**Background**
A supplier of CNC controls and drives needs an AC servo motor for the feed axes of machine tools. It is built under contract by an electric motor works and sold as a set with the drive. The motor bolts to the machine and turns a ballscrew or pinion. It lives in coolant spray and oil mist.

**Goals**
- 3 kW: 14.3 N m continuous at 2,000 rpm, 64 N m peak, top speed 3,000 rpm.
- Absolute position, 18 bits a turn; turns are still counted with the supply off.
- Shaft loads up to 2,060 N sideways at the tip and 980 N along the axis. Bearing life 15,000 h at full side load and a mean 500 rpm.
- Shaft and connectors protected in transit by covers that come off by hand.

**Constraints**
- 10,000 a year.
- Mount: 176 mm square flange, corners within 230 mm, pilot 114.3 h7 by 3 mm high, four M12 bolts on a 200 mm circle, tightened from behind.
- Shaft end: 35 mm plain, 75 mm usable, tip 79 mm before the flange face.
- At most 205 mm behind the flange face, 165 mm from axis to top with transit covers on, and 20 kg.
- Drive: 200 V three-phase, 20 A continuous, 60 A peak. It also gives 5 V and a 3.6 V battery line, and does the stopping. No holding brake.
- The cable set fits a four-pin box receptacle of shell size 22 and a ten-pin one with a 22 mm flange. Both plugs enter from above.
- IP67 except at the shaft passage, which must keep out machine oil.
- Air up to 40 °C; winding insulation to class F; rotor balanced to G2.5.
- Coils must be wound by machine. Hand labour is for connecting and assembly only.

The designer's answer:

**What the brief asks of the machine**

- Power: 14.3 N m × 209 rad/s = 3.0 kW.
- Front bearing, with the bearings 114.5 mm apart and the tip 96 mm before the front one: 2,060 × 210.5 / 114.5 = 3.79 kN.
- Rear bearing: 2,060 × 96 / 114.5 = 1.73 kN.
- The front bearing also takes the 980 N of thrust.

**Torque inside a 176 mm square**

1. *Neodymium magnets on the rotor's surface.* The stator bore is 106 mm and the stack 76 mm long. Peak torque asks for a shear stress in the gap of 64 / (2π × 0.053² × 0.076) = 48 kPa. Ferrite has about a third of the remanence, so it would need a stack near 230 mm, more than the whole 205 mm allowed.

2. *Twelve teeth with one coil each, eight poles.* A distributed winding spans a pole pitch of about 50 mm, so its ends stand out some 32 mm, against 16 mm in front and 21 mm at the rear here. Two such ends add about 27 mm and bring the motor to about 210 mm.

3. *Laminations as a hinged chain.* The slot mouth is 4 mm, too narrow for a nozzle that feeds 1.9 mm wire. Each M400-50A sheet is therefore sheared through behind its slots up to a 0.6 mm hinge. Opened straight, the stack leaves about 13 mm between coils. It is then rolled shut and welded at one seam.

4. *21 turns a tooth, four coils in series a phase.* This gives about 1.1 N m/A hot: 13 A at rated torque and 58 A at peak. With 18 turns the peak would take 68 A, over the drive's 60. The price is voltage: 146 V at 2,000 rpm becomes 219 V at 3,000, so the drive must weaken the field near top speed. Copper loss at 13 A is 3 × 13² × 0.12 Ω = 61 W cold.

5. *Insulation for class F.* End caps and connection ring are moulded in PPS-GF40. Aramid paper liners wrap each coil side.

6. *Two magnet rows, 7.5° apart.* Twelve teeth and eight poles cog 24 times a turn, every 15°; half of that cancels the main ripple. Each row sits on a sintered core of its own; the two cores are the same piece, one turned over. A 0.3 mm glass-fibre band holds the magnets. At 3,000 rpm each 40 g magnet pulls about 200 N, which puts 8 × 200 / 2π = 255 N on 38 × 0.3 mm of band, or 22 MPa. Magnet to tooth is 1 mm, 0.7 mm of it air.

7. *A balance ring at each end.* G2.5 at 3,000 rpm allows a 6.1 kg rotor about 48 g mm. Putty in the rings' 10 mm holes corrects up to 95 g mm a ring.

**A housing that grips the stator and clears the bolts**

8. *Extruded frame between two cast brackets.* Aluminium 6063-T6 is sawn to 98 mm and bored. A one-piece casting needs draft inside: 1° over 98 mm is 1.7 mm a side to cut away again. In cast iron, frame and brackets would gain nearly 6 kg and break the 20 kg limit.

9. *Shrink fit, no pin.* The stator is 0.25 mm larger than the 162 mm bore, 0.19 to 0.35 mm over the tolerances. At 150 °C the frame opens by about 0.5 mm and drops over it.

10. *Corners cut back to a radius of 89 mm.* The mounting bolts stand at 100 mm, so an 18 mm M12 head clears by 2 mm. The bracket screws move beside the corners: four M8 at each end, 14 mm deep in the frame. The front heads lie in notches, 1 mm below the flange face.

11. *Brackets gravity die cast in A356.* The 18 mm flange is too thick for sound pressure die casting. Retainer, riser, encoder cover and encoder body are thinner and are pressure die cast in A380, then machined at their seats.

**Side load and heat at the bearings**

12. *6208 in front, 6205 behind.* With dynamic ratings of about 32.5 and 14.8 kN, both reach some 600 million turns. The retainer clamps the front outer ring, so this bearing locates the rotor. The retainer also carries the 40 × 58 × 8 oil seal.

13. *Steel bush for the floating bearing.* An aluminium seat would open by about 52 × 80 K × 10⁻⁵ = 0.04 mm more than the ring at 100 °C. A C45 bush grows with the bearing. A wave washer preloads it with 100 N.

14. *Shaft in C45.* At the end of the 35 mm part, bending is 2,060 × 75 / 4,209 mm³ = 37 MPa. The step there is drawn sharp; a notch factor of about 3 makes it 110 MPa, against some 200 MPa of endurance for C45 at this size. The seal land must be induction hardened and ground; the hardening isn't in the model yet.

**Position without the shaft's errors**

15. *An encoder with its own two 688 bearings, driven by a cross-slide coupling.* A disc fixed to the motor shaft saves both. But steel shaft and aluminium housing grow apart by about 0.13 mm over the 148 mm from the front bearing, a third of the 0.4 mm between disc and grating. Spring fingers on the PPSU slider take up backlash.

16. *Turns are counted on the encoder board* from a small magnet on the disc's hub, fed by the drive's battery when the supply is off. The sensor that reads this magnet is still missing from the model and must be placed on the board.

**Getting 60 A in through the top**

17. *A riser over the rear bracket.* The bracket is 29 mm long and the receptacle's flange 41.3 mm. Seated straight on the bracket, the solder cups would end about 2 mm from the connection ring, with no room to bend a lead. The riser overhangs the frame and gives that room.

18. *Leads of 3.5 mm²* are crimped into the phase terminals, laced to the ring and led up through a slot in the riser's gasket, which keeps them off metal edges. About 15 mm of slack lets the receptacle be soldered above the riser. Earth has its own lug and screw. Eight signal wires lie in a loop, so the cover lifts before its plug is drawn.

**Making**

- Cast, extruded and turned: housing pieces, encoder body, shaft, bush, encoder spindle, disc hub.
- Stamped: laminations, balance rings, copper links and terminals.
- Sintered: rotor cores. Wound: coils. Printed circuit: encoder board.
- Moulded: end caps, connection ring, slider, and LDPE transit caps.
- Die cut: slot liners, riser gasket.
- Bought: magnets, band, key, bearings, circlip, seal, O-rings, washers, screws, earth lug, receptacles and their gaskets, board connector, code disc, optical parts, lacing tape, shaft film and its rubber band.

**Assembly and service**

1. Stack the sheets, fit end caps and liners, wind, roll shut and weld.
2. Fit ring and links, solder, lace, varnish; shrink the frame on.
3. Shrink cores and balance rings on the shaft. Once cool, bond the magnets, band, balance and magnetise.
4. Fit bearings, front bracket, circlip and retainer. The retainer's screws get 2 N m only, because the bearing's shoulder is 3 mm thick.
5. Guide the rotor into the stator from the front.
6. Shrink the bush into the rear bracket and add wave washer and earth lug. Feed the leads through the bracket and close it; fit riser and receptacle.
7. Fit coupling and encoder, align it to the poles, close the cover. Fit caps and shaft film.

The encoder comes off from behind without opening the motor. The seal comes out with the retainer.

**Check against the brief**

- Volume: every piece has a process suited to 10,000 a year.
- Winding by machine: to be tested. The opened stack leaves the nozzle about 13 mm.
- 14.3 N m, 64 N m and 3,000 rpm: to be tested. Rated torque takes 13 A of the drive's 20. Peak current has little margin, 58 A of 60 before saturation. The torque at 60 A with saturation must be worked out before release; if it falls short, the stack must grow.
- Position, 18 bits: to be tested.
- Turns counted with the supply off: not met until the magnet's sensor is on the board; then to be tested. The board may reach 100 °C by estimate, so its parts must be rated for 105 °C or more.
- Shaft loads: met by calculation, with 110 MPa of bending in the shaft, notch included, against some 200 MPa, and a static safety over 4 in both bearings.
- Bearing life: met by calculation for fatigue, 20,000 h at 500 rpm against 15,000. The grease's life near 100 °C isn't shown and has to be calculated too. At a steady 2,000 rpm and full side load it is only 5,000 h.
- Flange, pilot, bolts, shaft end, receptacles: met. 176 mm square within 230 mm; pilot 114.3 mm, +0/−0.025, by 3 mm; four 13.5 mm holes on 200 mm; shaft 35 mm by 75 mm, tip at 79 mm; shell 22 with four pins, 22 mm flange with ten.
- Length behind the flange: met, 183.5 mm of 205.
- Height with cap: met, 146.2 mm of 165.
- Mass: met by estimate, 16 to 17 kg of 20; to be weighed.
- IP67: to be tested. All housing joints have O-rings or gaskets. The lip seal's hold against machine oil is to be tested too.
- Class F: estimated 146 °C in the outer turns at continuous stall, limit 155 °C; to be tested in air at 40 °C. If it runs hotter, the stall current must come down. No sensor sits in the winding; the drive's overload model guards it.
- G2.5: to be tested on the balancing machine.
- Transit covers: come off by hand; the caps' estimated pull of 25 N is to be tested.

Two fits deserve watching. The tightest stator loads the frame wall with an estimated 145 MPa at −20 °C. 6063-T6 yields from about 170 MPa, so the peak at the groove roots needs a calculation before release. At the ends of the tolerances the rotor may sit 0.11 mm off centre in its 1 mm gap.

design.py (build123d, millimetres) builds the pieces and their assembly, and ends with product, the parts list, where each made piece names the folder of its shop programs. Its other words: bodies: what moves as one, the first standing still; joins: how the copies of a body hold; joints: a tree, each at 0 in the pose drawn; cables: drawn only; order: each copy with the way it comes from, and how far; show: about six seconds of the product at work; stands: false if it is held, hung or bolted down; mounted: what a wall, door or bench holds; part_of: the larger machine; in_place: wound, tied or threaded where it sits; yearly: how many are made in a year; spec: the ratings, loads, sizes and flows of such a product; drives: what moves each axis; tools: tool points with their payload; tolerances: datums, sizes and fits that matter, by piece. Part 1 of 3:

FILE: design.py
"""AC servo motor: 3 kW, 200 V class, 176 mm flange, 12 teeth, 8 poles, absolute encoder.

The motor's own axes: Z runs along the shaft from the flange face to the rear, Y points to the receptacles.
Sizes that end in _Z are measured from the flange face.
"""

import math
from functools import cache

from build123d import *


# ---- Castings and fits
STOCK = 0.5  # left on pressure die castings where they are machined
# The two brackets are too thick for pressure die casting, so they are gravity die cast
POURED_STOCK, FOOT_R = 1.2, 1.5  # left on them; fillet at a spigot's foot
DRAFT = 1.5  # outside walls
CORE_DRAFT = 3  # pockets and cores
LEAD = 0.5  # lead-in chamfer
EDGE_BREAK = 0.4  # chamfer on cut edges that a hand meets
PLAY = 0.04  # on the diameter of a spigot
PITCH = {2.5: 0.45, 3: 0.5, 4: 0.7, 5: 0.8, 8: 1.25}  # ISO 261 coarse threads
CLEAR = {2.5: 2.9, 3: 3.4, 4: 4.5, 5: 5.5, 8: 9}  # ISO 273 medium holes
LOCK_WASHER = {3: (5.6, 1), 4: (7, 1.2), 5: (8.8, 1.6), 8: (12.7, 2)}  # DIN 7980: outside, thickness

# ---- Front bracket: the 176 servo flange with a 114.3 h7 pilot and four M12 bolts on 200
FLANGE, FLANGE_CORNER_D, FLANGE_T, FLANGE_EDGE_R = 176, 230, 18, 5
PILOT_D, PILOT_H = 114.3, 3
MOUNT_PCD, MOUNT_HOLE = 200, 13.5
TIE, TIE_PCD, TIE_ANGLE, TIE_THREAD = 8, 184, 30, 17  # the pinwheel of bracket screws
NOTCH_W, NOTCH_DEPTH = 20, 11
FRONT_WALL, FRONT_STEP_Z, FRONT_STEP_D, FRONT_ROOM_D = 6, 13.5, 119, 152
FRONT_HUB_D, FRONT_HUB_Z, FRONT_LIP_D, RIB = 91, 29, 72, 4
SPIGOT_L, GROOVE_AT, GROOVE_W, GROOVE_DEPTH, CORD, STRETCH = 7.5, 2.4, 2.65, 1.5, 2, 3  # the O-ring is 3 smaller than its groove and squeezed by a quarter

# ---- Frame
FRAME_Z, FRAME_L = 20, 98
PAD_HALF, RECESS_R, PAD_EDGE_R = 57, 89, 2  # the corners are cut back for the key of the mounting bolts
TOP_GROOVES = [(10, 15), (18, 23.5), (26, 31.5), (34, 39.5)]  # from the middle of the top; the underside likewise
SIDE_GROOVE = (31, 40)
FRAME_RAW_BORE, FRAME_FRONT_BORE, FRAME_BORE, FRAME_REAR_BORE = 157, 160, 162, 166
SEAL_LEAD, SEAL_LEAD_L = 0.75, 2.1  # 20 degrees, with a mouth 0.5 wider than the O-ring
FRONT_OPENS, REAR_OPENS = 0.06, 0.12  # the stator opens the registers: they are bored so much small, and are drawn and gauged with it in

# ---- Rear bracket
REAR_Z, REAR_L, REAR_DRAFT, REAR_RECESS_R, REAR_EDGE_R = FRAME_Z + FRAME_L, 29, 1, 6, 1.3
BACK_Z = REAR_Z + REAR_L
SEAT_HALF, SEAT_Y = 42, 89  # the raised seat of the riser
REAR_WALL, REAR_ROOM_D, REAR_HUB_D, REAR_HUB_Z, ENCODER_PILOT_D, CORNER_CORE_D = 5, 158, 68, 122, 42, 10
WINDOW_W, WINDOW_L, WINDOW_Z, WINDOW_R, WINDOW_DEPTH = 26, 17, 132.5, 4.5, 16  # for the leads
EARTH_AT, EARTH_Z, EARTH_THREAD = (-44, 0), 133, 8
BUSH_D, BUSH_FIT, BUSH_LEAD_L = 58, 0.08, 1.5  # steel seat of the floating bearing, shrunk in: still 0.015 to 0.05 tight at 100 C
BUSH_RELIEF_L = 6  # its inner end tapers clear of the bracket's stiff end wall, so that its bore closes evenly
REAR_SEAT_PLAY = 0.05  # the bearing slides in the bush, which closes by 0.03 when it is shrunk in

# ---- Retainer and seal
RETAINER_D, RETAINER_SCREW, RETAINER_PCD, RETAINER_THREAD, RETAINER_PLAY = 108, 5, 96, 12.5, 0.1
RETAINER_NOTCH_W, RETAINER_NOTCH_DEPTH = 13, 6.5
CLAMP_GAP = 0.25  # the retainer stays off the bracket, so that its screws clamp the bearing's outer ring
POCKET_IN_R, POCKET_OUT_R, POCKET_DEPTH, POCKET_DRAFT, POCKET_CORNER_R = 34.5, 49.5, 4.5, 15, 2
THIN_SPOKE, WIDE_SPOKE = 4.5, 25
RETAINER_CORES = [(34.5, 5, 45, 26, 3.5), (34.5, 5, 0, 40, 7.8), (47.5, 7, 0, 58, 7.7)]  # pockets in its back: radius, width, angle, arc, floor
SEAL_D, SEAL_W, SEAL_LIP_D, RELIEF_D, RELIEF_Z = 58, 8, 53, 70, 6.8  # DIN 3760 seat
FACE_CORD, FACE_GROOVE_W, FACE_GROOVE_DEPTH = 1.5, 2.1, 1.2  # O-rings at retainer and encoder

# ---- Bearings: bore, outside, width (ISO 15)
# The retainer's screws leave room for no heavier series. At the limit of 2060 N on the shaft's tip both keep a static safety over 4
# and last 600 million turns: 20,000 h at a feed axis's mean 500 rpm. At a steady 2000 rpm they last that long with 1300 N.
FRONT_BEARING, FRONT_BEARING_Z = (40, 80, 18), 8  # 6208, locates the rotor; the retainer clamps its outer ring against a 3 mm shoulder, so that it can't creep
REAR_BEARING, REAR_BEARING_Z = (25, 52, 15), 124  # 6205, floats
SMALL_BEARING, SMALL_BEARING_Z = (8, 16, 5), 150.5  # two 688 in the encoder, back to back
# Wave washers: outside, bore, thickness, fitted height
WAVE = (51.6, 43.5, 0.6, 2.4)  # behind the 6205; 4.2 high when free: 100 N of preload
SMALL_WAVE = (15.8, 12.8, 0.15, 1.5)  # between the outer rings of the two 688; 2.2 high when free: 10 N of preload
CLIP_T, CLIP_GROOVE_D, CLIP_GROOVE_W = 1.75, 37.5, 1.85  # DIN 471, 40 x 1.75

# ---- Shaft
SHAFT_D, SHAFT_OUT, SHAFT_USABLE, SHAFT_CHAMFER, CENTRE_D = 35, 79, 75, 1, 5
COLLAR_D, CORE_SEAT_D, NECK_D, JOURNAL_FIT = 52, 48, 32, 0.01  # journals are k5
KEY_W, KEY_DEPTH, KEY_L = 6, 3.5, 70  # DIN 6885 A key, which clocks the two rotor cores
COUPLING_D, COUPLING_Z, SLOT_W, SLOT_DEPTH, SLIDER_GAP, SLIDER_WEB, TONGUE = 16, 142.4, 3, 2.5, 2.6, 1.4, 2.7
REAR_CENTRE_D, CENTRE_WELL_D, CENTRE_WELL_DEPTH = 4, 9, 3  # the second centre for grinding lies sunk under the coupling's slot
FINGER_T, FINGER_ROOT, FINGER_SLIT, FINGER_PAD_AT, FINGER_BITE = 1.1, 2.3, 0.7, 7.2, 0.2  # each finger presses with 4 N
TONGUE_LEAD = 0.6

# ---- Stator
STACK_Z, STACK_L, SHEET = 34, 76, 0.5
SHEETS = round(STACK_L / SHEET)
TEETH, STATOR_BORE = 12, 106
# The frame goes on at 150 C, 0.19 to 0.35 tight. The loosest still holds 500 N m with the frame at 105 C; the tightest loads its wall with 145 MPa at -20 C.
SHRINK = 0.25
TOOTH_W, TIP_X, YOKE_X, SLOT_MOUTH, SLOT_FLAT, SLOT_R = 15, 54.8, 71.6, 4, 14.8, 0.6
# The twelve teeth are a chain of segments: the yoke is sheared through behind each slot, up to a thin hinge at its rim.
# The stack is opened out straight, which leaves 13 mm between the coils for the winding nozzle, then rolled shut and laser-welded at its seam.
HINGE_T, HINGE_L, HINGE_RELIEF, SHEAR_GAP, SEAM_GROOVE = 0.6, 3, 1, 0.02, 3
PEG_X, PEG_PITCH, PEG_HOLE, PEG_FIT, PEG_L = 75.5, 7, 2.5, 0.06, 3
LINER_T, LINER_OVER, LINER_R, LINER_FOLD_R, SHORT_FLAP, LONG_FLAP = 0.25, 2.5, 0.5, 1.2, 7, 14
CHEEK_T, CHEEK_H, CHEEK_TIP_HALF, CHEEK_YOKE_HALF, SADDLE_Z = 1.3, 17, 11.8, 13.5, 2
CHEEK_ROOT_R = CHEEK_T / 2  # where saddle and foot meet the cheeks; the liner's fold and the end turns pass clear of it
# 21 turns a tooth and four coils in series link 0.142 Wb: 1.2 N m/A cold and 1.1 hot, 14.3 N m at 13 A, 4.6 A/mm2, 0.12 ohm a phase.
# They induce 146 V at the rated 2000 rpm. At 3000 rpm the drive weakens the field, and 3 kW take 12 A at 200 V cold, 9 A hot.
WIRE, ENAMEL, WIRE_PITCH, LAYERS, TURNS, CROSS_RISE, JOG, JOG_R = 1.9, 0.06, 2.22, 3, 7, 2.2, 2.3, 3
RING_Z, RING_T, RING_FLOOR, RING_ID, RING_OD = 131, 4, 1.4, 108, 154  # links and tails lie in beds, 1 mm and more under its face
LEG_W, LEG_T, LEG_SEAT, FUNNEL_D = 5, 1.7, 5, 4  # its legs enter the insulators before the tails enter the funnels
LINK_T, LINK_W, COLLAR_H, TAIL_HOLE = 0.8, 4.8, 0.8, 2.2
BARREL_BORE, BARREL_AT, BARREL_L, BARREL_CURL, BARREL_LIP, NECK_W, TERMINAL_TURN, TERMINAL_BED = 2.6, 4, 5, 270, 1, 2.8, 17, 19  # crimp barrel for 3.5 mm2
LEAD_D, LEAD_PITCH, LANES = 3.4, 3.6, (63.4, 67, 70.6)  # 3.5 mm2 in PTFE; radii on which the phase leads lie on the ring
LACING_W, LACING_T, LACING_TURN = 2.5, 0.3, 25.5
STATOR_TURN = 42  # puts the terminals just before the window; the shrinking jig clocks the stack by the groove of its seam

# ---- Rotor: two rows of crowned magnets, 7.5 degrees apart against cogging
POLES, CORE_D, CORE_FIT, SKEW, POLE_RIB_W, POLE_RIB_H = 8, 94, 0.04, 7.5, 1.6, 1
MAGNET_CROWN, MAGNET_EDGE, MAGNET_ARC, BOND = 5, 1.7, 42.8, 0.03
ROTOR_D, SLEEVE_T = CORE_D + 2 * MAGNET_CROWN, 0.3  # 1 mm from magnet to tooth, 0.7 of it air
MAGNET_L = STACK_L / 2 - 0.1
BALANCE_T, BALANCE_PCD, BALANCE_HOLE, BALANCE_HOLES, BALANCE_FIT = 4, 80, 10, 12, 0.04

# ---- Riser and power receptacle (MIL-DTL-5015 box mount, shell 22, thread 1 3/8-18)
RISER_Z, RISER_W, RISER_L, RISER_H, RISER_DRAFT, RISER_BOW, RISER_R = 122.5, 46, 47, 31, 2.5, 1.2, 3.5
FOOT_HALF, FOOT_T, FOOT_BLEND = 41, 7.5, 5
FOOT_SCREW, FOOT_SCREW_X, FOOT_SCREW_Z, FOOT_THREAD = 5, 36, (123, 142.5), 12.5
RISER_ROOM, RISER_ARM, RISER_FLOOR, RISER_PORT = 36, 25.5, 4, (20, 13)
POST_CORE_AT, POST_CORE_D, POST_CORE_H = (17.6, 18.2), 4.8, 17
GASKET_T, GASKET_GAP, GASKET_W, GASKET_L = 1, 0.8, 38, 25
POWER_FLANGE, POWER_FLANGE_T, POWER_HOLES, POWER_SCREW, POWER_THREAD = 41.3, 3, 31.75, 3, 8
POWER_SHELL_D, POWER_SHELL_H, POWER_BODY_D, POWER_BODY_L, POWER_PINS, POWER_CUP_L = 34.9, 21, 31, 6, 10, 5
POWER_CAP = (42, 16, 0.15)  # rim, height, grip a side
CAP_WALL, CAP_TOP = 1.3, 1.4
CAP_PLAY, CAP_BEAD_AT = 0.05, 2  # only a bead near the mouth grips, where the wall gives: 25 N pull a cap off

# ---- Encoder
COVER_D, COVER_L, COVER_EDGE_R = 82, 36.5, 1.5
COVER_SCREW, COVER_SCREW_AT, COVER_LUG_D, COVER_LUG_H, COVER_THREAD = 3, (41, 28.5), 9, 12.5, 7.5
COVER_PAD_W, COVER_PAD_Y = 23, 40
COVER_END, COVER_PAD_IN = 3, 32
SIGNAL_Z, SIGNAL_FLANGE, SIGNAL_FLANGE_T, SIGNAL_HOLES, SIGNAL_SCREW, SIGNAL_THREAD = 172.5, 22, 1.5, 16.5, 2.5, 4.8
SIGNAL_SHELL_D, SIGNAL_SHELL_H, SIGNAL_HOLE, SIGNAL_BODY_L = 14.5, 8.6, 13, 5
SIGNAL_CAP = (20.5, 8, 0.08)  # rim, height, grip a side
BASE_D, BASE_T, BASE_SPIGOT, BASE_SCREW, BASE_PCD = 74, 4, 3, 3, 66
BASE_HUB_D, BASE_RECESS_D, BASE_LIP_D, BASE_LIP = 24, 19, 13.8, 1.2
POST_D, POST_PCD, POST_ANGLE, BOARD_SCREW, POST_THREAD = 6, 52, 30, 2.5, 5.5
TRACK_R, LAMP_BOSS_D, LAMP_Z, LAMP_SLOT = 18.5, 9, 164, 2.6
LAMP_D, LAMP_RIM_D, LAMP_L, LAMP_SEAT_D = 4.7, 5.4, 5.5, 5.5  # TO-18 can
SPINDLE_HEAD_L, SPINDLE_NECK_D, SPINDLE_END_D, SPINDLE_FIT, SMALL_FIT = 3.8, 10.2, 6, 0.02, 0.005
DISC_D, DISC_BORE, DISC_T, DISC_Z, TABLE_D = 43, 12, 1, 165.5, 20
COUNT_MAGNET, COUNT_SEAT_D = (6, 2), 6.1
BOARD_D, BOARD_T, BOARD_Z, BOARD_HOLE = 59, 1.6, 168.5, 2.7
ARRAY, GRATING = (5, 7, 0.9), (4, 6, 0.7)
SIGNAL_PLUG_AT = (0, 20)

FILM_T, FILM_FROM, FILM_OVER, BAND_Z, BAND_W, BAND_T = 0.1, 5, 7, -40, 4, 1.2

# ---- Worked out from the above
HALF = FLANGE / 2
STACK_END = STACK_Z + STACK_L
FRONT_SHOULDER_Z = FRONT_BEARING_Z + FRONT_BEARING[2]
RECESS_Z = FRONT_BEARING_Z + CLAMP_GAP
WAVE_Z = REAR_BEARING_Z + REAR_BEARING[2]
BUSH_END = WAVE_Z + WAVE[3]
SMALL_WAVE_Z = SMALL_BEARING_Z + SMALL_BEARING[2]
SMALL_BEARING_ZS = SMALL_BEARING_Z, SMALL_WAVE_Z + SMALL_WAVE[3]
SMALL_BEARING_END = SMALL_BEARING_ZS[1] + SMALL_BEARING[2]
SPINDLE_Z = COUPLING_Z + SLIDER_GAP
POWER_Y = SEAT_Y + RISER_H + GASKET_GAP
SIGNAL_Y = COVER_PAD_Y + GASKET_GAP
LINK_Z = RING_Z + RING_FLOOR
TOOTH = 360 / TEETH
BASE = (Align.CENTER, Align.CENTER, Align.MIN)
HANG = (Align.CENTER, Align.CENTER, Align.MAX)


def polar(r, angle):
    return r * math.cos(math.radians(angle)), r * math.sin(math.radians(angle))


def turned(point, angle):
    return polar(math.hypot(*point), math.degrees(math.atan2(point[1], point[0])) + angle)


def circle_of(pcd, count, first=0):
    return [polar(pcd / 2, first + k * 360 / count) for k in range(count)]


def corners(x, y):
    return [(x, y), (-x, y), (-x, -y), (x, -y)]


def lean(height, angle):
    return height * math.tan(math.radians(angle))


TIE_HOLES = circle_of(TIE_PCD, 4, TIE_ANGLE)
MOUNT_HOLES = circle_of(MOUNT_PCD, 4, 45)
RETAINER_HOLES = circle_of(RETAINER_PCD, 4, 45)
BASE_HOLES = circle_of(BASE_PCD, 4, 45)
POST_HOLES = circle_of(POST_PCD, 3, POST_ANGLE)
PEGS = [(PEG_X, side * PEG_PITCH / 2) for side in (-1, 1)]
COVER_HOLES = corners(*COVER_SCREW_AT)
FOOT_HOLES = [(side * FOOT_SCREW_X, z) for side in (-1, 1) for z in FOOT_SCREW_Z]
POWER_SCREWS = corners(POWER_HOLES / 2, POWER_HOLES / 2)
SIGNAL_SCREWS = corners(SIGNAL_HOLES / 2, SIGNAL_HOLES / 2)


def section(points):
    """Half section about Z through (r, z); a third number rounds that corner."""
    with BuildSketch(Plane.XZ) as sketch:
        Polygon(*[p[:2] for p in points], align=None)
        for r, z, radius in (p for p in points if len(p) == 3):
            fillet(sketch.vertices().sort_by_distance((r, z, 0))[0], radius)
    return sketch.sketch


def drill_depth(d, thread):
    """Depth of the tap drill's full diameter under a thread of that length."""
    return thread + 2 * PITCH[d]


def tap_drill(d):
    return round(d - PITCH[d], 1 if d > 3 else 2)


@cache
def tapped(d, thread):
    """A blind tapped hole down from z = 0, with the drill's point."""
    r, depth = tap_drill(d) / 2, drill_depth(d, thread)
    with BuildPart() as hole:
        revolve(section([(0, 0), (d / 2, 0), (d / 2, -thread), (r, -thread), (r, -depth), (0, -depth - lean(r, 20))]), Axis.Z)
    return hole.part


def boss(d, height, draft=DRAFT):
    """A drafted boss on z = 0, d across at its top."""
    with BuildPart() as part:
        Cone(d / 2 + lean(height, draft), d / 2, height, align=BASE)
    return part.part


def rib(inner, outer, height, width=RIB):
    """A drafted rib along X on z = 0."""
    with BuildPart() as part:
        with BuildSketch(Plane.YZ.offset(inner)):
            Trapezoid(width + 2 * lean(height, CORE_DRAFT), height, 90 - CORE_DRAFT, align=(Align.CENTER, Align.MIN))
        extrude(amount=outer - inner)
    return part.part


def notch(radius, width, angles):
    """U-shaped screw pockets that open outward: (angle of the screw, angle of the opening)."""
    with BuildSketch() as sketch:
        for at, way in angles:
            with Locations(Location((*polar(radius, at), 0), way)):
                with Locations((width / 2, 0)):
                    SlotCenterToCenter(width, width)
    return sketch.sketch


def body_outline(recess_r):
    """Outline of the frame without its grooves, which both brackets follow."""
    with BuildSketch() as sketch:
        Rectangle(FLANGE, 2 * PAD_HALF)
        Rectangle(2 * PAD_HALF, FLANGE)
        with BuildSketch():
            Circle(RECESS_R)
            Rectangle(FLANGE - 20, FLANGE - 20, mode=Mode.INTERSECT)
        fillet(sketch.vertices().filter_by(lambda v: math.hypot(v.X, v.Y) > RECESS_R + 1), PAD_EDGE_R)
        fillet(sketch.vertices().filter_by(lambda v: math.hypot(v.X, v.Y) < RECESS_R + 0.01), recess_r)
    return sketch.sketch


def spigot_line(bore, face, way):
    """Turned line (r, z) of a bracket's spigot from its joint face to its end, without the O-ring groove."""
    r = (bore - PLAY) / 2
    return [(r, face), (r, face + way * (SPIGOT_L - LEAD)), (r - LEAD, face + way * SPIGOT_L)]


def groove(bore, face, way):
    """Half section of the O-ring groove in a spigot."""
    near, far, root = face + way * GROOVE_AT, face + way * (GROOVE_AT + GROOVE_W), bore / 2 - GROOVE_DEPTH
    return section([(root, near), (bore / 2, near), (bore / 2, far), (root, far)])


# ======== Housing ========

FRONT_FACE_LINE = [(FLANGE_CORNER_D / 2 + 1, 0), (PILOT_D / 2, 0), (PILOT_D / 2, LEAD - PILOT_H), (PILOT_D / 2 - LEAD, -PILOT_H)]
FRONT_BORE_LINE = [
    (RETAINER_D / 2 + LEAD, -PILOT_H), (RETAINER_D / 2, LEAD - PILOT_H), (RETAINER_D / 2, RECESS_Z),
    (FRONT_BEARING[1] / 2 + FACE_GROOVE_W, RECESS_Z), (FRONT_BEARING[1] / 2 + FACE_GROOVE_W, FRONT_BEARING_Z + FACE_GROOVE_DEPTH),
    (FRONT_BEARING[1] / 2 + 0.3, FRONT_BEARING_Z + FACE_GROOVE_DEPTH), (FRONT_BEARING[1] / 2, FRONT_BEARING_Z + FACE_GROOVE_DEPTH + 0.3),
    (FRONT_BEARING[1] / 2, FRONT_SHOULDER_Z), (FRONT_LIP_D / 2 - 1, FRONT_SHOULDER_Z),
]


def cast_spigot(r, face, end):
    """Half section of a drafted spigot, r at its end, that grows from a cast face with a fillet."""
    way = math.copysign(1, end - face)
    return section([(0, face - way * LEAD), (r + 2.2, face - way * LEAD), (r + 2.2, face), (r + 0.2, face, FOOT_R), (r, end), (0, end)])


@cache
def front_casting():
    """The front bracket as it leaves the die, which parts at the back of the flange."""
    stock = POURED_STOCK
    room, step, hub, nose = FRONT_ROOM_D / 2, FRONT_STEP_D / 2, FRONT_HUB_D / 2, -PILOT_H - stock
    recess, seat, lip = RETAINER_D / 2 - stock, FRONT_BEARING[1] / 2 - stock, FRONT_LIP_D / 2
    with BuildPart() as flange:
        with BuildSketch() as plan:
            Rectangle(FLANGE, FLANGE)
            Circle(FLANGE_CORNER_D / 2, mode=Mode.INTERSECT)
            fillet(plan.vertices(), FLANGE_EDGE_R)
        extrude(amount=FLANGE_T + stock, taper=DRAFT)
    with BuildPart() as part:
        with Locations(Location((0, 0, FLANGE_T), (180, 0, 0))):
            add(flange.part)
        extrude(body_outline(PAD_EDGE_R).moved(Pos(0, 0, FLANGE_T)), FRAME_Z + stock - FLANGE_T, taper=DRAFT)
        revolve(cast_spigot(PILOT_D / 2 + stock, -stock, nose), Axis.Z)
        revolve(cast_spigot(FRAME_FRONT_BORE / 2 + stock, FRAME_Z + stock, FRAME_Z + SPIGOT_L + stock), Axis.Z)
        with Locations((0, 0, FRAME_Z)):
            Cylinder(hub + 1, FRONT_HUB_Z - FRAME_Z, align=BASE)
        # room for the coil ends, ribs and screw bosses
        revolve(section([(room + 0.1, FRONT_HUB_Z + 1), (room - 0.7, FRONT_WALL, 3), (step + 0.5, FRONT_WALL, 2), (step, FRONT_STEP_Z, 2),
                         (hub + 0.7, FRONT_STEP_Z, 2), (hub, FRONT_HUB_Z + 1)]), Axis.Z, mode=Mode.SUBTRACT)
        with Locations((0, 0, FRONT_WALL - 1)), PolarLocations(0, 8):
            add(rib(step - 2, room + 1, FRONT_STEP_Z - FRONT_WALL + 0.5))
        with Locations(*[(x, y, FRONT_STEP_Z - 1) for x, y in RETAINER_HOLES]):
            add(boss(9.2, FRONT_HUB_Z - FRONT_STEP_Z + 1))
        revolve(section([(0, nose), (recess + 0.2, nose), (recess - 0.2, RECESS_Z - stock, FOOT_R), (seat + 0.25, RECESS_Z - stock),
                         (seat - 0.25, FRONT_SHOULDER_Z - stock, FOOT_R), (lip + 0.1, FRONT_SHOULDER_Z - stock), (lip - 0.1, FRONT_HUB_Z), (0, FRONT_HUB_Z)]), Axis.Z, mode=Mode.SUBTRACT)
        pockets = notch(TIE_PCD / 2, NOTCH_W, [(TIE_ANGLE + 90 * k, 90 * k) for k in range(4)])
        extrude(pockets.moved(Pos(0, 0, -stock)), NOTCH_DEPTH + stock, taper=2, mode=Mode.SUBTRACT)
        with Locations(*[(x, y, -stock) for x, y in MOUNT_HOLES]):
            Cone(MOUNT_HOLE / 2 - 1, MOUNT_HOLE / 2 - 1.7, FLANGE_T + stock, align=BASE, mode=Mode.SUBTRACT)
    return part.part


def flange_rim(bracket):
    """Outline of the flange face, with its four notches."""
    return bracket.faces().filter_by_position(Axis.Z, -0.01, 0.01).sort_by(SortBy.AREA)[-1].outer_wire()


@cache
def make_front_bracket():
    far = FLANGE_CORNER_D / 2 + 1
    with BuildPart() as part:
        add(front_casting())
        revolve(section([*FRONT_FACE_LINE, *FRONT_BORE_LINE, (0, FRONT_SHOULDER_Z), (0, -2 * PILOT_H), (far, -2 * PILOT_H)]), Axis.Z, mode=Mode.SUBTRACT)
        revolve(section([(far, FRAME_Z), *spigot_line(FRAME_FRONT_BORE, FRAME_Z, 1), (FRONT_STEP_D / 2, FRAME_Z + SPIGOT_L), (FRONT_STEP_D / 2, FRONT_HUB_Z), (far, FRONT_HUB_Z)]), Axis.Z, mode=Mode.SUBTRACT)
        revolve(groove(FRAME_FRONT_BORE, FRAME_Z, 1), Axis.Z, mode=Mode.SUBTRACT)
        chamfer(flange_rim(part.part).edges(), EDGE_BREAK)
        with Locations(*[Location((x, y, 0), (180, 0, 0)) for x, y in MOUNT_HOLES]):
            CounterSinkHole(MOUNT_HOLE / 2, MOUNT_HOLE / 2 + EDGE_BREAK, counter_sink_angle=90)
        with Locations(*TIE_HOLES):
            Hole(CLEAR[TIE] / 2)
        with Locations(*[Location((x, y, RECESS_Z), (180, 0, 0)) for x, y in RETAINER_HOLES]):
            add(tapped(RETAINER_SCREW, RETAINER_THREAD), mode=Mode.SUBTRACT)
    return part.part


@cache
def frame_profile():
    """The extruded section: a tube with pads and fins that reach the square."""
    with BuildSketch() as grooves:
        for near, far in TOP_GROOVES:
            with Locations(*corners((near + far) / 2, HALF)):
                Rectangle(far - near, HALF / 2)
        with Locations(*corners(HALF, sum(SIDE_GROOVE) / 2)):
            Rectangle(HALF / 2, SIDE_GROOVE[1] - SIDE_GROOVE[0])
        Circle(HALF - 0.3, mode=Mode.SUBTRACT)
    with BuildSketch() as sketch:
        add(body_outline(PAD_EDGE_R))
        add(grooves.sketch, mode=Mode.SUBTRACT)
        fillet(sketch.vertices().filter_by(lambda v: min(abs(v.X), abs(v.Y)) < SIDE_GROOVE[1] + 1 and min(abs(v.X), abs(v.Y)) > TOP_GROOVES[0][0] + 1), 0.5)
        fillet(sketch.vertices().filter_by(lambda v: abs(abs(v.X) - TOP_GROOVES[0][0]) < 0.01), 0.4)
        Circle(FRAME_RAW_BORE / 2, mode=Mode.SUBTRACT)
    return sketch.sketch


FRAME_STEP = STACK_END - FRAME_Z  # floor of the rear register, level with the stack
STACK_LEAD = 0.3  # a lead-in shorter than a sheet, so that the last one is gripped too
FRAME_BORE_LINE = [
    (FRAME_REAR_BORE / 2 + SEAL_LEAD, FRAME_L), (FRAME_REAR_BORE / 2, FRAME_L - SEAL_LEAD_L), (FRAME_REAR_BORE / 2, FRAME_STEP),
    (FRAME_BORE / 2 + STACK_LEAD, FRAME_STEP), (FRAME_BORE / 2, FRAME_STEP - STACK_LEAD), (FRAME_BORE / 2, STACK_Z - FRAME_Z),
    (FRAME_FRONT_BORE / 2, STACK_Z - FRAME_Z), (FRAME_FRONT_BORE / 2, SEAL_LEAD_L), (FRAME_FRONT_BORE / 2 + SEAL_LEAD, 0),
]


@cache
def make_frame():
    with BuildPart() as part:
        extrude(frame_profile(), FRAME_L)
        revolve(section([(0, FRAME_L), *FRAME_BORE_LINE, (0, 0)]), Axis.Z, mode=Mode.SUBTRACT)
        with Locations(*[(x, y, FRAME_L) for x, y in TIE_HOLES], *[Location((x, y, 0), (180, 0, 0)) for x, y in TIE_HOLES]):
            add(tapped(TIE, TIE_THREAD), mode=Mode.SUBTRACT)
    return part.part


REAR_BORE_LINE = [
    (BUSH_D / 2 + LEAD, REAR_HUB_Z - REAR_Z), (BUSH_D / 2, REAR_HUB_Z - REAR_Z + LEAD), (BUSH_D / 2, BUSH_END - REAR_Z),
    (ENCODER_PILOT_D / 2, BUSH_END - REAR_Z), (ENCODER_PILOT_D / 2, REAR_L - LEAD), (ENCODER_PILOT_D / 2 + LEAD, REAR_L),
]


@cache
def rear_casting():
    """The rear bracket as it leaves the die; z = 0 is its joint face, and the die parts just before it."""
    stock = POURED_STOCK
    floor, room, hub, nose = REAR_L - REAR_WALL, REAR_ROOM_D / 2, REAR_HUB_D / 2, -SPIGOT_L - stock
    seat, pilot, hub_z, shoulder = BUSH_D / 2 - stock, ENCODER_PILOT_D / 2 - stock, REAR_HUB_Z - REAR_Z, BUSH_END - REAR_Z - stock
    with BuildPart() as part:
        extrude(body_outline(REAR_RECESS_R).moved(Pos(0, 0, -stock)), REAR_L + stock, taper=REAR_DRAFT)
        fillet(part.edges().group_by(Axis.Z)[-1], REAR_EDGE_R)
        with BuildSketch(Plane.XY.offset(-stock)):
            with Locations((0, SEAT_Y + stock + 0.4)):
                Rectangle(2 * SEAT_HALF, 7, align=(Align.CENTER, Align.MAX))
        extrude(amount=REAR_L + stock, taper=REAR_DRAFT)
        with Locations((0, 0, REAR_L)):
            add(boss(FRAME_BORE, stock, 60))
        revolve(cast_spigot(FRAME_REAR_BORE / 2 + stock, -stock, nose), Axis.Z)
        # room for the coil ends and the connection ring, bearing hub, ribs, bosses and cored corners
        revolve(section([(room, nose), (room - 0.7, floor, 3), (hub + 0.5, floor, 2), (hub, hub_z), (0, hub_z), (0, nose)]), Axis.Z, mode=Mode.SUBTRACT)
        for x, y in COVER_HOLES:
            with Locations(Location((0, 0, floor + 1), (180, 0, -math.degrees(math.atan2(y, x))))):
                add(rib(hub - 1, math.hypot(x, y), 6))
                add(rib(math.hypot(x, y), room + 1, 3.5))
        with Locations(*[Location((x, y, floor + 1), (180, 0, 0)) for x, y in COVER_HOLES + BASE_HOLES]):
            add(boss(7.5, 7, CORE_DRAFT))
        with Locations(Location((*EARTH_AT, floor + 1), (180, 0, 0))):
            add(boss(9, floor + 1 - (EARTH_Z - REAR_Z) + stock, CORE_DRAFT))
        revolve(section([(0, hub_z), (seat + 0.25, hub_z), (seat - 0.25, shoulder, FOOT_R), (pilot + 0.15, shoulder), (pilot - 0.15, REAR_L + stock), (0, REAR_L + stock)]), Axis.Z, mode=Mode.SUBTRACT)
        with Locations(*[(x, y, -stock) for x, y in TIE_HOLES]):
            Cone(CLEAR[TIE] / 2 - 1, CLEAR[TIE] / 2 - 2, REAR_L + stock, align=BASE, mode=Mode.SUBTRACT)
        with Locations(*[(x, y, -stock) for x, y in circle_of(TIE_PCD, 4, 90 - TIE_ANGLE)]):
            Cone(CORNER_CORE_D / 2, CORNER_CORE_D / 2 - lean(floor, 2), floor, align=BASE, mode=Mode.SUBTRACT)
    return part.part


@cache
def make_rear_bracket():
    far, nose = FLANGE_CORNER_D / 2, -SPIGOT_L - 2
    seat = Plane((0, SEAT_Y, -REAR_Z), x_dir=(-1, 0, 0), z_dir=(0, 1, 0))
    with BuildPart() as part:
        add(rear_casting())
        revolve(section([(far, 0), *spigot_line(FRAME_REAR_BORE, 0, -1), (0, -SPIGOT_L), (0, nose), (far, nose)]), Axis.Z, mode=Mode.SUBTRACT)
        revolve(groove(FRAME_REAR_BORE, 0, -1), Axis.Z, mode=Mode.SUBTRACT)
        revolve(section([(0, REAR_HUB_Z - REAR_Z), *REAR_BORE_LINE, (far, REAR_L), (far, REAR_L + 2), (0, REAR_L + 2)]), Axis.Z, mode=Mode.SUBTRACT)
        with Locations(*TIE_HOLES):
            Hole(CLEAR[TIE] / 2)
        with Locations(*[(x, y, REAR_L) for x, y in COVER_HOLES + BASE_HOLES]):
            add(tapped(COVER_SCREW, COVER_THREAD), mode=Mode.SUBTRACT)
        with Locations(Location((*EARTH_AT, EARTH_Z - REAR_Z), (180, 0, 0))):
            Cylinder(5, 2, align=BASE, mode=Mode.SUBTRACT)
            add(tapped(4, EARTH_THREAD), mode=Mode.SUBTRACT)
        with BuildSketch(seat):
            with Locations((0, WINDOW_Z)):
                Rectangle(FLANGE, 2 * REAR_L)
        extrude(amount=2, mode=Mode.SUBTRACT)
        with BuildSketch(seat):
            with Locations((0, WINDOW_Z)):
                RectangleRounded(WINDOW_W, WINDOW_L, WINDOW_R)
        extrude(amount=-WINDOW_DEPTH, mode=Mode.SUBTRACT)
        with Locations(seat), Locations(*FOOT_HOLES):
            add(tapped(FOOT_SCREW, FOOT_THREAD), mode=Mode.SUBTRACT)
    return part.part


BUSH_L, BUSH_R, REAR_SEAT_R = BUSH_END - REAR_HUB_Z, (BUSH_D + BUSH_FIT) / 2, (REAR_BEARING[1] + REAR_SEAT_PLAY) / 2
BUSH_LINE = [(BUSH_R - LEAD, BUSH_L), (BUSH_R, BUSH_L - BUSH_RELIEF_L), (BUSH_R, 0)]
BUSH_BORE_LINE = [(REAR_SEAT_R, BUSH_L), (REAR_SEAT_R, BUSH_LEAD_L), (REAR_SEAT_R + LEAD, 0)]


@cache
def make_bearing_bush():
    """Grows with the heat as the bearing does, and doesn't wear under its outer ring."""
    with BuildPart() as part:
        revolve(section([*BUSH_LINE, *reversed(BUSH_BORE_LINE)]), Axis.Z)
    return part.part


RETAINER_T = PILOT_H + FRONT_BEARING_Z
RETAINER_R = (RETAINER_D - RETAINER_PLAY) / 2
RETAINER_RIM_LINE = [(RETAINER_R - 0.6, RETAINER_T), (RETAINER_R, RETAINER_T - 0.6), (RETAINER_R, EDGE_BREAK), (RETAINER_R - EDGE_BREAK, 0)]
RETAINER_BORE_LINE = [(SEAL_D / 2 + 0.7, 0), (SEAL_D / 2, 1.5), (SEAL_D / 2, SEAL_W), (SEAL_LIP_D / 2, SEAL_W), (SEAL_LIP_D / 2, RETAINER_T)]


@cache
def retainer_casting():
    """The retainer as it leaves the die; z = 0 is its face, and the die parts at its back."""
    rim, seal, lip, relief, back = RETAINER_D / 2 + STOCK, SEAL_D / 2 - STOCK, SEAL_LIP_D / 2 - STOCK, RELIEF_Z + PILOT_H, RETAINER_T + STOCK
    with BuildPart() as part:
        revolve(section([(seal + 0.2, 0), (rim - 0.2, 0), (rim + 0.2, back), (RELIEF_D / 2, back), (RELIEF_D / 2 - 0.5, relief, 1),
                         (lip - 0.1, relief), (lip + 0.1, SEAL_W - STOCK), (seal - 0.2, SEAL_W - STOCK, 0.8)]), Axis.Z)
        with BuildSketch() as pockets:
            Circle(POCKET_OUT_R)
            Circle(POCKET_IN_R, mode=Mode.SUBTRACT)
            for angle in (0, 90):
                Rectangle(RETAINER_D, THIN_SPOKE, rotation=angle, mode=Mode.SUBTRACT)
                Rectangle(RETAINER_D, WIDE_SPOKE, rotation=angle + 45, mode=Mode.SUBTRACT)
            fillet(pockets.vertices(), POCKET_CORNER_R)
        extrude(amount=POCKET_DEPTH, dir=(0, 0, 1), taper=POCKET_DRAFT, mode=Mode.SUBTRACT)
        fillet(part.edges().filter_by_position(Axis.Z, POCKET_DEPTH - 0.01, POCKET_DEPTH + 0.01), 0.6)
        notches = notch(RETAINER_PCD / 2, RETAINER_NOTCH_W, [(45 + 90 * k, 45 + 90 * k) for k in range(4)])
        extrude(notches, RETAINER_NOTCH_DEPTH, taper=5, mode=Mode.SUBTRACT)
        for r, width, first, arc, floor in RETAINER_CORES:
            with BuildSketch(Plane.XY.offset(back)):
                for k in range(4):
                    SlotArc(Edge.make_three_point_arc(*[polar(r, first + 90 * k + side * arc / 2) for side in (-1, 0, 1)]), width)
            extrude(amount=floor - back, taper=CORE_DRAFT, mode=Mode.SUBTRACT)
            fillet(part.edges().filter_by_position(Axis.Z, floor - 0.01, floor + 0.01).filter_by(lambda e: abs(math.hypot(*tuple(e @ 0.5)[:2]) - r) < width / 2), 0.6)
    return part.part


@cache
def make_retainer():
    far = RETAINER_D / 2 + 2
    with BuildPart() as part:
        add(retainer_casting())
        revolve(section([(0, RETAINER_T), *RETAINER_RIM_LINE, (far, 0), (far, RETAINER_T + 1), (0, RETAINER_T + 1)]), Axis.Z, mode=Mode.SUBTRACT)
        revolve(section([(0, 0), *RETAINER_BORE_LINE, (0, RETAINER_T)]), Axis.Z, mode=Mode.SUBTRACT)
        with Locations(*RETAINER_HOLES):
            Hole(CLEAR[RETAINER_SCREW] / 2)
    return part.part


RISER_FOOT_HOLES = [(x, z - RISER_Z) for x, z in FOOT_HOLES]
RISER_PORT_Y = WINDOW_Z - RISER_Z


@cache
def riser_casting():
    """The riser as it leaves the die; z = 0 is its sole, y runs to the motor's rear."""
    w, l, top = RISER_W / 2, RISER_L / 2, RISER_H + STOCK
    with BuildPart() as feet:
        with BuildSketch(Plane.XY.offset(-STOCK)):
            with Locations((0, RISER_PORT_Y)):
                RectangleRounded(2 * FOOT_HALF, REAR_L, 1.5)
        extrude(amount=2 * FOOT_T, taper=RISER_DRAFT)
        with BuildSketch(Plane.XZ) as shoulders:
            with Locations((w - lean(FOOT_T + FOOT_BLEND, RISER_DRAFT) - 0.3 + RISER_W / 2, FOOT_T), (-w + lean(FOOT_T + FOOT_BLEND, RISER_DRAFT) + 0.3 - RISER_W / 2, FOOT_T)):
                RectangleRounded(RISER_W, RISER_H, FOOT_BLEND, align=(Align.CENTER, Align.MIN))
        extrude(amount=RISER_L, both=True, mode=Mode.SUBTRACT)
    with BuildPart() as part:
        with BuildSketch(Plane.XY.offset(-STOCK)) as plan:
            with BuildLine():
                Polyline((w, -l), (w, l), (-w, l), (-w, -l))
                ThreePointArc((-w, -l), (0, -l - RISER_BOW), (w, -l))
            make_face()
            fillet(plan.vertices(), RISER_R)
        extrude(amount=top + STOCK, taper=RISER_DRAFT)
        add(feet.part)
        # room for the leads between four screw posts, and its port
        with BuildSketch(Plane.XY.offset(top)) as room:
            Rectangle(RISER_ROOM, RISER_ARM)
            Rectangle(RISER_ARM, RISER_ROOM)
            fillet(room.vertices().filter_by(lambda v: max(abs(v.X), abs(v.Y)) > RISER_ARM / 2 + 1), 2)
            fillet(room.vertices().filter_by(lambda v: max(abs(v.X), abs(v.Y)) < RISER_ARM / 2 + 0.01), 3)
        extrude(amount=RISER_FLOOR - top, taper=2, mode=Mode.SUBTRACT)
        fillet(part.edges().filter_by_position(Axis.Z, RISER_FLOOR - 0.01, RISER_FLOOR + 0.01), 0.8)
        with Locations(*[(x, y, -STOCK) for x, y in corners(*POST_CORE_AT)]):
            Cone(POST_CORE_D / 2, POST_CORE_D / 2 - lean(POST_CORE_H, 2.5), POST_CORE_H, align=BASE, mode=Mode.SUBTRACT)
        with BuildSketch(Plane.XY.offset(-STOCK)):
            with Locations((0, RISER_PORT_Y - 0.5)):
                RectangleRounded(*RISER_PORT, 3)
        extrude(amount=RISER_FLOOR + STOCK, taper=5, mode=Mode.SUBTRACT)
    return part.part


@cache
def make_riser():
    with BuildPart() as part:
        add(riser_casting())
        split(bisect_by=Plane.XY, keep=Keep.TOP)
        split(bisect_by=Plane.XY.offset(RISER_H), keep=Keep.BOTTOM)
        with BuildSketch():
            with Locations((0, RISER_PORT_Y)):
                RectangleRounded(GASKET_W + 0.6, GASKET_L + 0.6, 5.3)  # seat of the gasket
        extrude(amount=GASKET_GAP, mode=Mode.SUBTRACT)
        with Locations(*RISER_FOOT_HOLES):
            Hole(CLEAR[FOOT_SCREW] / 2)
        with Locations(*[(x, y, RISER_H) for x, y in POWER_SCREWS]):
            add(tapped(POWER_SCREW, POWER_THREAD), mode=Mode.SUBTRACT)
    return part.part


@cache
def make_riser_gasket():
    """Also the grommet of the four leads: its slot holds them off the edges of the window and of the riser's port."""
    with BuildPart() as part:
        with BuildSketch():
            RectangleRounded(GASKET_W, GASKET_L, 5)
            SlotCenterToCenter(3 * LEAD_PITCH, LEAD_PITCH, mode=Mode.SUBTRACT)
        extrude(amount=GASKET_T)
    return part.part


@cache
def make_cap(shell, rim, height, grip):
    """Push-on dust cap; z = 0 is the end of the shell that it grips."""
    r, mouth = shell / 2, CAP_TOP - height
    bead, clear = mouth + CAP_BEAD_AT, r + CAP_PLAY + lean(height - CAP_BEAD_AT, 0.7)
    with BuildPart() as part:
        revolve(section([(0, 0), (r + CAP_PLAY, 0), (clear, bead + 1.3), (r - grip, bead), (clear + 0.1, mouth),
                         (r + CAP_WALL - lean(height, 0.7), mouth), (r + CAP_WALL, 0), (rim / 2, 0), (rim / 2 - 0.05, CAP_TOP, 0.5), (0, CAP_TOP)]), Axis.Z)
    return part.part


def make_power_cap():
    return make_cap(POWER_SHELL_D, *POWER_CAP)


def make_signal_cap():
    return make_cap(SIGNAL_SHELL_D, *SIGNAL_CAP)


# ======== Stator: the tooth of each single piece lies along X ========

@cache
def stator_slot():
    """One slot with its mouth, between the tooth on X and the next."""
    half = 180 / TEETH
    mouth = lambda r: turned((r, -SLOT_MOUTH / 2), half)
    side = [mouth(STATOR_BORE / 2 - 2), mouth((TIP_X - SLOT_MOUTH / 2 * math.sin(math.radians(half))) / math.cos(math.radians(half))),
            (TIP_X, TOOTH_W / 2), (YOKE_X, TOOTH_W / 2), (YOKE_X, SLOT_FLAT)]
    points = side + [turned((x, -y), 2 * half) for x, y in reversed(side)]
    with BuildSketch() as sketch:
        Polygon(*points, align=None)
        fillet(sketch.vertices(), SLOT_R)
    return sketch.sketch


STATOR_R = (FRAME_BORE + SHRINK) / 2
RELIEF_R = STATOR_R - HINGE_T - HINGE_RELIEF / 2
SEAM_ANGLE, *HINGE_ANGLES = [(k - 0.5) * TOOTH for k in range(TEETH)]


@cache
def make_stator_lamination():
    """Drawn shut, as it is stamped and as it sits in the frame."""
    with BuildPart() as part:
        with BuildSketch():
            Circle(STATOR_R)
            Circle(STATOR_BORE / 2, mode=Mode.SUBTRACT)
            with PolarLocations(0, TEETH):
                add(stator_slot(), mode=Mode.SUBTRACT)
                with Locations(*PEGS):
                    Circle(PEG_HOLE / 2, mode=Mode.SUBTRACT)
            with PolarLocations(RELIEF_R, TEETH, SEAM_ANGLE):
                Rectangle(RELIEF_R - YOKE_X, SHEAR_GAP, align=(Align.MAX, Align.CENTER), mode=Mode.SUBTRACT)
            with Locations(*[Location(polar(RELIEF_R, angle), angle + 90) for angle in HINGE_ANGLES]):
                SlotOverall(HINGE_L, HINGE_RELIEF, mode=Mode.SUBTRACT)
            with Locations(polar(STATOR_R, SEAM_ANGLE)):
                Circle(SEAM_GROOVE / 2, mode=Mode.SUBTRACT)
        extrude(amount=SHEET)
    return part.part


FIRST_LAYER = TOOTH_W / 2 + LINER_T + BOND + WIRE / 2
LINER_HALF, LINER_L = (YOKE_X - TIP_X) / 2 - BOND - LINER_T / 2, STACK_L + 2 * LINER_OVER
FLAP_Y = FIRST_LAYER + (LAYERS - 1) * WIRE_PITCH + WIRE / 2 + ENAMEL + LINER_T / 2 - TOOTH_W / 2
OUTER_FLAP_Y = FLAP_Y + LINER_T + BOND
# The liner's middle line, from the short flap round to the long one; a third number is the inside radius of a fold
LINER_LINE = [(SHORT_FLAP - LINER_HALF, FLAP_Y), (-LINER_HALF, FLAP_Y, LINER_FOLD_R), (-LINER_HALF, LINER_T / 2, LINER_R),
              (LINER_HALF, LINER_T / 2, LINER_R), (LINER_HALF, OUTER_FLAP_Y, LINER_R), (LINER_HALF - LONG_FLAP, OUTER_FLAP_Y)]


@cache
def make_slot_liner():
    """Aramid paper all round one side of a coil. Its back, on y = 0, is stuck to the tooth; its flaps stand open for winding and are then
    folded over each other by 4.5 mm. So it parts the wire from iron and rotor, and two liners part the phases in each slot."""
    with BuildPart() as part:
        with BuildSketch():
            with BuildLine() as film:
                Polyline(*[point[:2] for point in LINER_LINE])
                for x, y, radius in LINER_LINE[1:-1]:
                    fillet(film.vertices().sort_by_distance((x, y, 0))[0], radius + LINER_T / 2)
            trace(line_width=LINER_T)
        extrude(amount=LINER_L / 2, both=True)
    return part.part

@cache
def make_insulator():
    """Cap on the end of a tooth: a saddle for the wire between two cheeks, and two pegs that hold and clock it; z = 0 lies on the stack."""
    r, flank, taper, peg = TOOTH_W / 2, SADDLE_Z + LINER_T + 0.2, 0.05, (PEG_HOLE + PEG_FIT) / 2
    with BuildPart() as part:
        with BuildSketch(Plane.YZ.offset(TIP_X - 0.3)) as saddle:
            for inset, mode in ((0, Mode.ADD), (CHEEK_T, Mode.SUBTRACT)):
                with BuildLine():
                    Polyline((inset - r + taper, flank), (inset - r, 0), (r - inset, 0), (r - inset - taper, flank))
                    TangentArc((inset - r + taper, flank), (r - inset - taper, flank), tangent=(taper, flank))
                make_face(mode=mode)
        extrude(amount=YOKE_X - TIP_X + 0.6, dir=(1, 0, 0))
        for x, half in ((TIP_X - CHEEK_T / 2, CHEEK_TIP_HALF), (YOKE_X + CHEEK_T / 2, CHEEK_YOKE_HALF)):
            with BuildSketch():
                with Locations((x, 0)):
                    Rectangle(CHEEK_T, 2 * half)
            extrude(amount=CHEEK_H, taper=0.6)
        with BuildSketch():
            with Locations((YOKE_X + 0.3, 0)):
                Rectangle(PEG_X + 2 - YOKE_X - 0.3, TOOTH_W * 0.8, align=(Align.MIN, Align.CENTER))
        extrude(amount=CHEEK_T, taper=1)
        fillet(part.edges().filter_by(Axis.X, reverse=True).filter_by(lambda edge: edge.is_interior), CHEEK_ROOT_R)
        with BuildSketch(Plane.YZ.offset(YOKE_X - CHEEK_ROOT_R - 0.2)):
            with Locations((FIRST_LAYER + 0.3, LINER_OVER)):  # way for the coil's first turn
                Trapezoid(WIRE + 1.6, CHEEK_H, 89, rotation=180, align=(Align.CENTER, Align.MAX))
            with Locations((0, CHEEK_H - LEG_SEAT)):  # seat of a leg of the connection ring
                Trapezoid(LEG_W + 1, LEG_SEAT, 84, rotation=180, align=(Align.CENTER, Align.MAX))
        extrude(amount=CHEEK_T + 2 * CHEEK_ROOT_R, mode=Mode.SUBTRACT)
        with Locations(*PEGS):
            Cylinder(peg, PEG_L - 1, align=HANG)
            with Locations((0, 0, 1 - PEG_L)):
                Cone(peg - 0.3, peg, 1, align=HANG)
    return part.part


def coil_legs():
    """Where each straight run of wire lies in the slots, in winding order: (x, y)."""
    first = (TIP_X + YOKE_X + (TURNS - 1) * WIRE_PITCH) / 2
    return [(first - (TURNS - 1 - k if layer % 2 else k) * WIRE_PITCH, side * (FIRST_LAYER + layer * WIRE_PITCH))
            for layer in range(LAYERS) for k in range(TURNS) for side in (1, -1)]


COIL_START, COIL_END = (coil_legs()[0][0] + JOG, coil_legs()[0][1]), coil_legs()[-1]


@cache
def coil_path():
    """The wire's centre line as (start, end) runs and (start, middle, end) bends; z = 0 is the stack's front face.
    The turns cross over at the rear, where each layer stands a little higher."""
    legs, tail, rear = coil_legs(), LINK_Z + LINK_T + COLLAR_H - STACK_Z, STACK_L + SADDLE_Z
    (x, y), swing = legs[0], math.acos(1 - JOG / 2 / JOG_R)
    rise, bow, up = JOG_R * math.sin(swing), JOG_R * (1 - math.cos(swing / 2)), JOG_R * math.sin(swing / 2)
    path = [((*COIL_START, tail), (*COIL_START, rear + 2 * rise)),
            ((*COIL_START, rear + 2 * rise), (x + JOG - bow, y, rear + 2 * rise - up), (x + JOG / 2, y, rear + rise)),
            ((x + JOG / 2, y, rear + rise), (x + bow, y, rear + up), (x, y, rear))]
    for k, (a, b) in enumerate(zip(legs, legs[1:])):
        way = 1 if k % 2 else -1
        z = rear + CROSS_RISE * (b[1] - a[1] - 2 * FIRST_LAYER) / (2 * WIRE_PITCH) if k % 2 else -SADDLE_Z
        path += [(path[-1][-1], (*a, z)), ((*a, z), ((a[0] + b[0]) / 2, (a[1] + b[1]) / 2, z + way * math.dist(a, b) / 2), (*b, z))]
    return path + [(path[-1][-1], (*COIL_END, tail))]


@cache
def make_coil():
    with BuildPart() as part:
        with BuildLine() as wire:
            for points in coil_path():
                Line(*points) if len(points) == 2 else ThreePointArc(*points)
        with BuildSketch(Plane(coil_path()[0][0])):
            Circle(WIRE / 2)
        sweep(path=wire.wire())
    return part.part


LINK_ENDS = COIL_END, turned(COIL_START, -3 * TOOTH)  # from one coil to the next of its phase
STAR_HOLES = [turned(COIL_END, k * TOOTH) for k in range(3)]
LINKED, FED = range(3, TEETH), range(TEETH - 3, TEETH)  # coils whose end has a link; coils whose start takes a lead
TERMINAL = Location(COIL_START, TERMINAL_TURN)
BARREL_X, BARREL_R = LINK_W / 2 - NECK_W, BARREL_BORE / 2 + LINK_T


def link_shape(width):
    """A strip that spirals outward, so that the links lie side by side in one plane."""
    a, b = LINK_ENDS
    middle = polar((math.hypot(*a) + math.hypot(*b)) / 2, math.degrees(math.atan2(a[1], a[0]) + math.atan2(b[1], b[0])) / 2)
    with BuildSketch() as sketch:
        SlotArc(Edge.make_three_point_arc(a, middle, b), width)
    return sketch.sketch


def star_shape(width):
    with BuildSketch() as sketch:
        SlotArc(Edge.make_three_point_arc(*STAR_HOLES), width)
    return sketch.sketch


def terminal_bed(width):
    """It runs on past the barrel, so that the lead rises gently onto the ring."""
    with BuildSketch() as sketch:
        with Locations(TERMINAL):
            SlotCenterPoint((0, TERMINAL_BED / 2), (0, 0), width)
    return sketch.sketch


def terminal_shape():
    """The terminal's flat part about its collar: an eye, and a neck along Y."""
    with BuildSketch() as sketch:
        Circle(LINK_W / 2)
        with Locations((BARREL_X, 0)):
            Rectangle(NECK_W, BARREL_AT + BARREL_L, align=Align.MIN)
        fillet([sketch.vertices().sort_by_distance((x, y, 0))[0] for x, y in ((BARREL_X, LINK_W / 2), (LINK_W / 2, BARREL_AT + BARREL_L))], 0.6)
    return sketch.sketch


def copper_strip(shape, tails):
    """With a drawn collar for each coil tail, which is stripped, passes freely and is soldered in."""
    with BuildPart() as part:
        extrude(shape, LINK_T, dir=(0, 0, 1))
        with Locations(*tails):
            Cylinder((TAIL_HOLE + LINK_T) / 2, LINK_T + COLLAR_H, align=BASE)
            Hole(TAIL_HOLE / 2)
    return part.part


@cache
def make_coil_link():
    return copper_strip(link_shape(LINK_W), LINK_ENDS)


@cache
def make_star_link():
    return copper_strip(star_shape(LINK_W), STAR_HOLES)


@cache
def make_phase_terminal():
    """The lead is crimped into its barrel on the bench."""
    with BuildPart() as part:
        add(copper_strip(terminal_shape(), [(0, 0)]))
        with BuildSketch(Plane.YZ.offset(BARREL_X)):
            with Locations((BARREL_AT, 0)):
                Rectangle(BARREL_L, LINK_T, align=Align.MIN)
        revolve(axis=Axis((BARREL_X, 0, BARREL_R), (0, 1, 0)), revolution_arc=BARREL_CURL)
        with Locations((BARREL_X + BARREL_R, BARREL_AT, BARREL_R)):
            Box(LINK_T, BARREL_L, BARREL_LIP, align=(Align.MAX, Align.MIN, Align.MAX))
    return part.part


RING_LEG = RING_Z - STACK_END - CHEEK_H + LEG_SEAT


@cache
def make_connection_ring():
    """Carrier of the copper links; z = 0 is the underside of its plate. Its legs sit in the outer cheeks, which centre and clock it."""
    beds = [(link_shape, k) for k in LINKED] + [(star_shape, 0)] + [(terminal_bed, k) for k in FED]
    with BuildPart() as part:
        revolve(section([(RING_ID / 2, 0), (RING_OD / 2, 0), (RING_OD / 2 - 0.07, RING_T, 0.4), (RING_ID / 2 + 0.07, RING_T, 0.4)]), Axis.Z)
        with BuildSketch():
            with PolarLocations(YOKE_X + LEG_T / 2, TEETH):
                Rectangle(LEG_T, LEG_W)
        extrude(amount=-RING_LEG, taper=1)
        with BuildSketch(Plane.XY.offset(RING_T)):
            for shape, k in beds:
                add(shape(LINK_W + 0.3), rotation=k * TOOTH)
        extrude(amount=RING_T - RING_FLOOR, dir=(0, 0, -1), mode=Mode.SUBTRACT)
        with Locations(*[turned(tail, k * TOOTH) for k in range(TEETH) for tail in (COIL_START, COIL_END)]):
            Cone(FUNNEL_D / 2, TAIL_HOLE / 2 + 0.1, RING_FLOOR, align=BASE, mode=Mode.SUBTRACT)
    return part.part


@cache
def make_lacing():
    """A turn of tape round the connection ring and the leads that lie on it."""
    inner, outer, top = RING_ID / 2, RING_OD / 2 + BOND, RING_T + LEAD_D
    with BuildPart() as part:
        with BuildSketch(Plane.XZ) as loop:
            Polygon((inner - BOND, 0), (outer, 0), (outer, RING_T), (LANES[-1] + 1, top), (LANES[0] - 1, top), (inner - BOND, RING_T), align=None)
            held = loop.face()
            offset(amount=LACING_T)
        extrude(amount=LACING_W / 2, both=True)
        extrude(Plane.XZ * held, amount=LACING_W, both=True, mode=Mode.SUBTRACT)
    return part.part


# ======== Rotor ========

CORE_SEAT_END = STACK_END + BALANCE_T + 1
SHAFT_NOSE_LINE = [
    (SHAFT_D / 2 - SHAFT_CHAMFER, -SHAFT_OUT), (SHAFT_D / 2, SHAFT_CHAMFER - SHAFT_OUT), (SHAFT_D / 2, SHAFT_USABLE - SHAFT_OUT),
    (FRONT_BEARING[0] / 2 - 0.7, SHAFT_USABLE - SHAFT_OUT), ((FRONT_BEARING[0] + JOURNAL_FIT) / 2, SHAFT_USABLE - SHAFT_OUT + 1.2),
    ((FRONT_BEARING[0] + JOURNAL_FIT) / 2, FRONT_SHOULDER_Z), (COLLAR_D / 2 - 0.3, FRONT_SHOULDER_Z), (COLLAR_D / 2, FRONT_SHOULDER_Z + 0.3), (COLLAR_D / 2, STACK_Z - BALANCE_T),
]
SHAFT_TAIL_LINE = [
    (COUPLING_D / 2 - LEAD, COUPLING_Z), (COUPLING_D / 2, COUPLING_Z - LEAD), (COUPLING_D / 2, WAVE_Z + LEAD),
    (REAR_BEARING[0] / 2 - LEAD, WAVE_Z + LEAD), ((REAR_BEARING[0] + JOURNAL_FIT) / 2, WAVE_Z), ((REAR_BEARING[0] + JOURNAL_FIT) / 2, REAR_BEARING_Z),
    (NECK_D / 2 - 0.3, REAR_BEARING_Z), (NECK_D / 2, REAR_BEARING_Z - 0.3), (NECK_D / 2, CORE_SEAT_END),
    (CORE_SEAT_D / 2 - LEAD, CORE_SEAT_END), (CORE_SEAT_D / 2, CORE_SEAT_END - 1), (CORE_SEAT_D / 2, STACK_Z - BALANCE_T),
]
KEY_Z = STACK_Z + STACK_L / 2
WELL_Z = COUPLING_Z - CENTRE_WELL_DEPTH
CENTRE_TIP_Z, REAR_CENTRE_TIP_Z = lean(CENTRE_D / 2, 60) - SHAFT_OUT, WELL_Z - lean(REAR_CENTRE_D / 2, 60)


@cache
def make_shaft():
    with BuildPart() as part:
        revolve(section([(0, CENTRE_TIP_Z), (CENTRE_D / 2, -SHAFT_OUT), *SHAFT_NOSE_LINE, *reversed(SHAFT_TAIL_LINE),
                         (CENTRE_WELL_D / 2, COUPLING_Z), (CENTRE_WELL_D / 2, WELL_Z), (REAR_CENTRE_D / 2, WELL_Z), (0, REAR_CENTRE_TIP_Z)]), Axis.Z)
        with Locations((0, 0, FRONT_BEARING_Z)):
            Cylinder(COLLAR_D / 2, CLIP_GROOVE_W, align=HANG, mode=Mode.SUBTRACT)
            Cylinder(CLIP_GROOVE_D / 2, CLIP_GROOVE_W, align=HANG)
        with BuildSketch(Plane.YZ.offset(CORE_SEAT_D / 2 - KEY_DEPTH)):
            with Locations((0, KEY_Z)):
                SlotOverall(KEY_L, KEY_W, rotation=90)
        extrude(amount=KEY_DEPTH + 1, mode=Mode.SUBTRACT)
        with Locations((0, 0, COUPLING_Z)):
            Box(2 * COUPLING_D, SLOT_W, SLOT_DEPTH, align=HANG, mode=Mode.SUBTRACT)
    return part.part
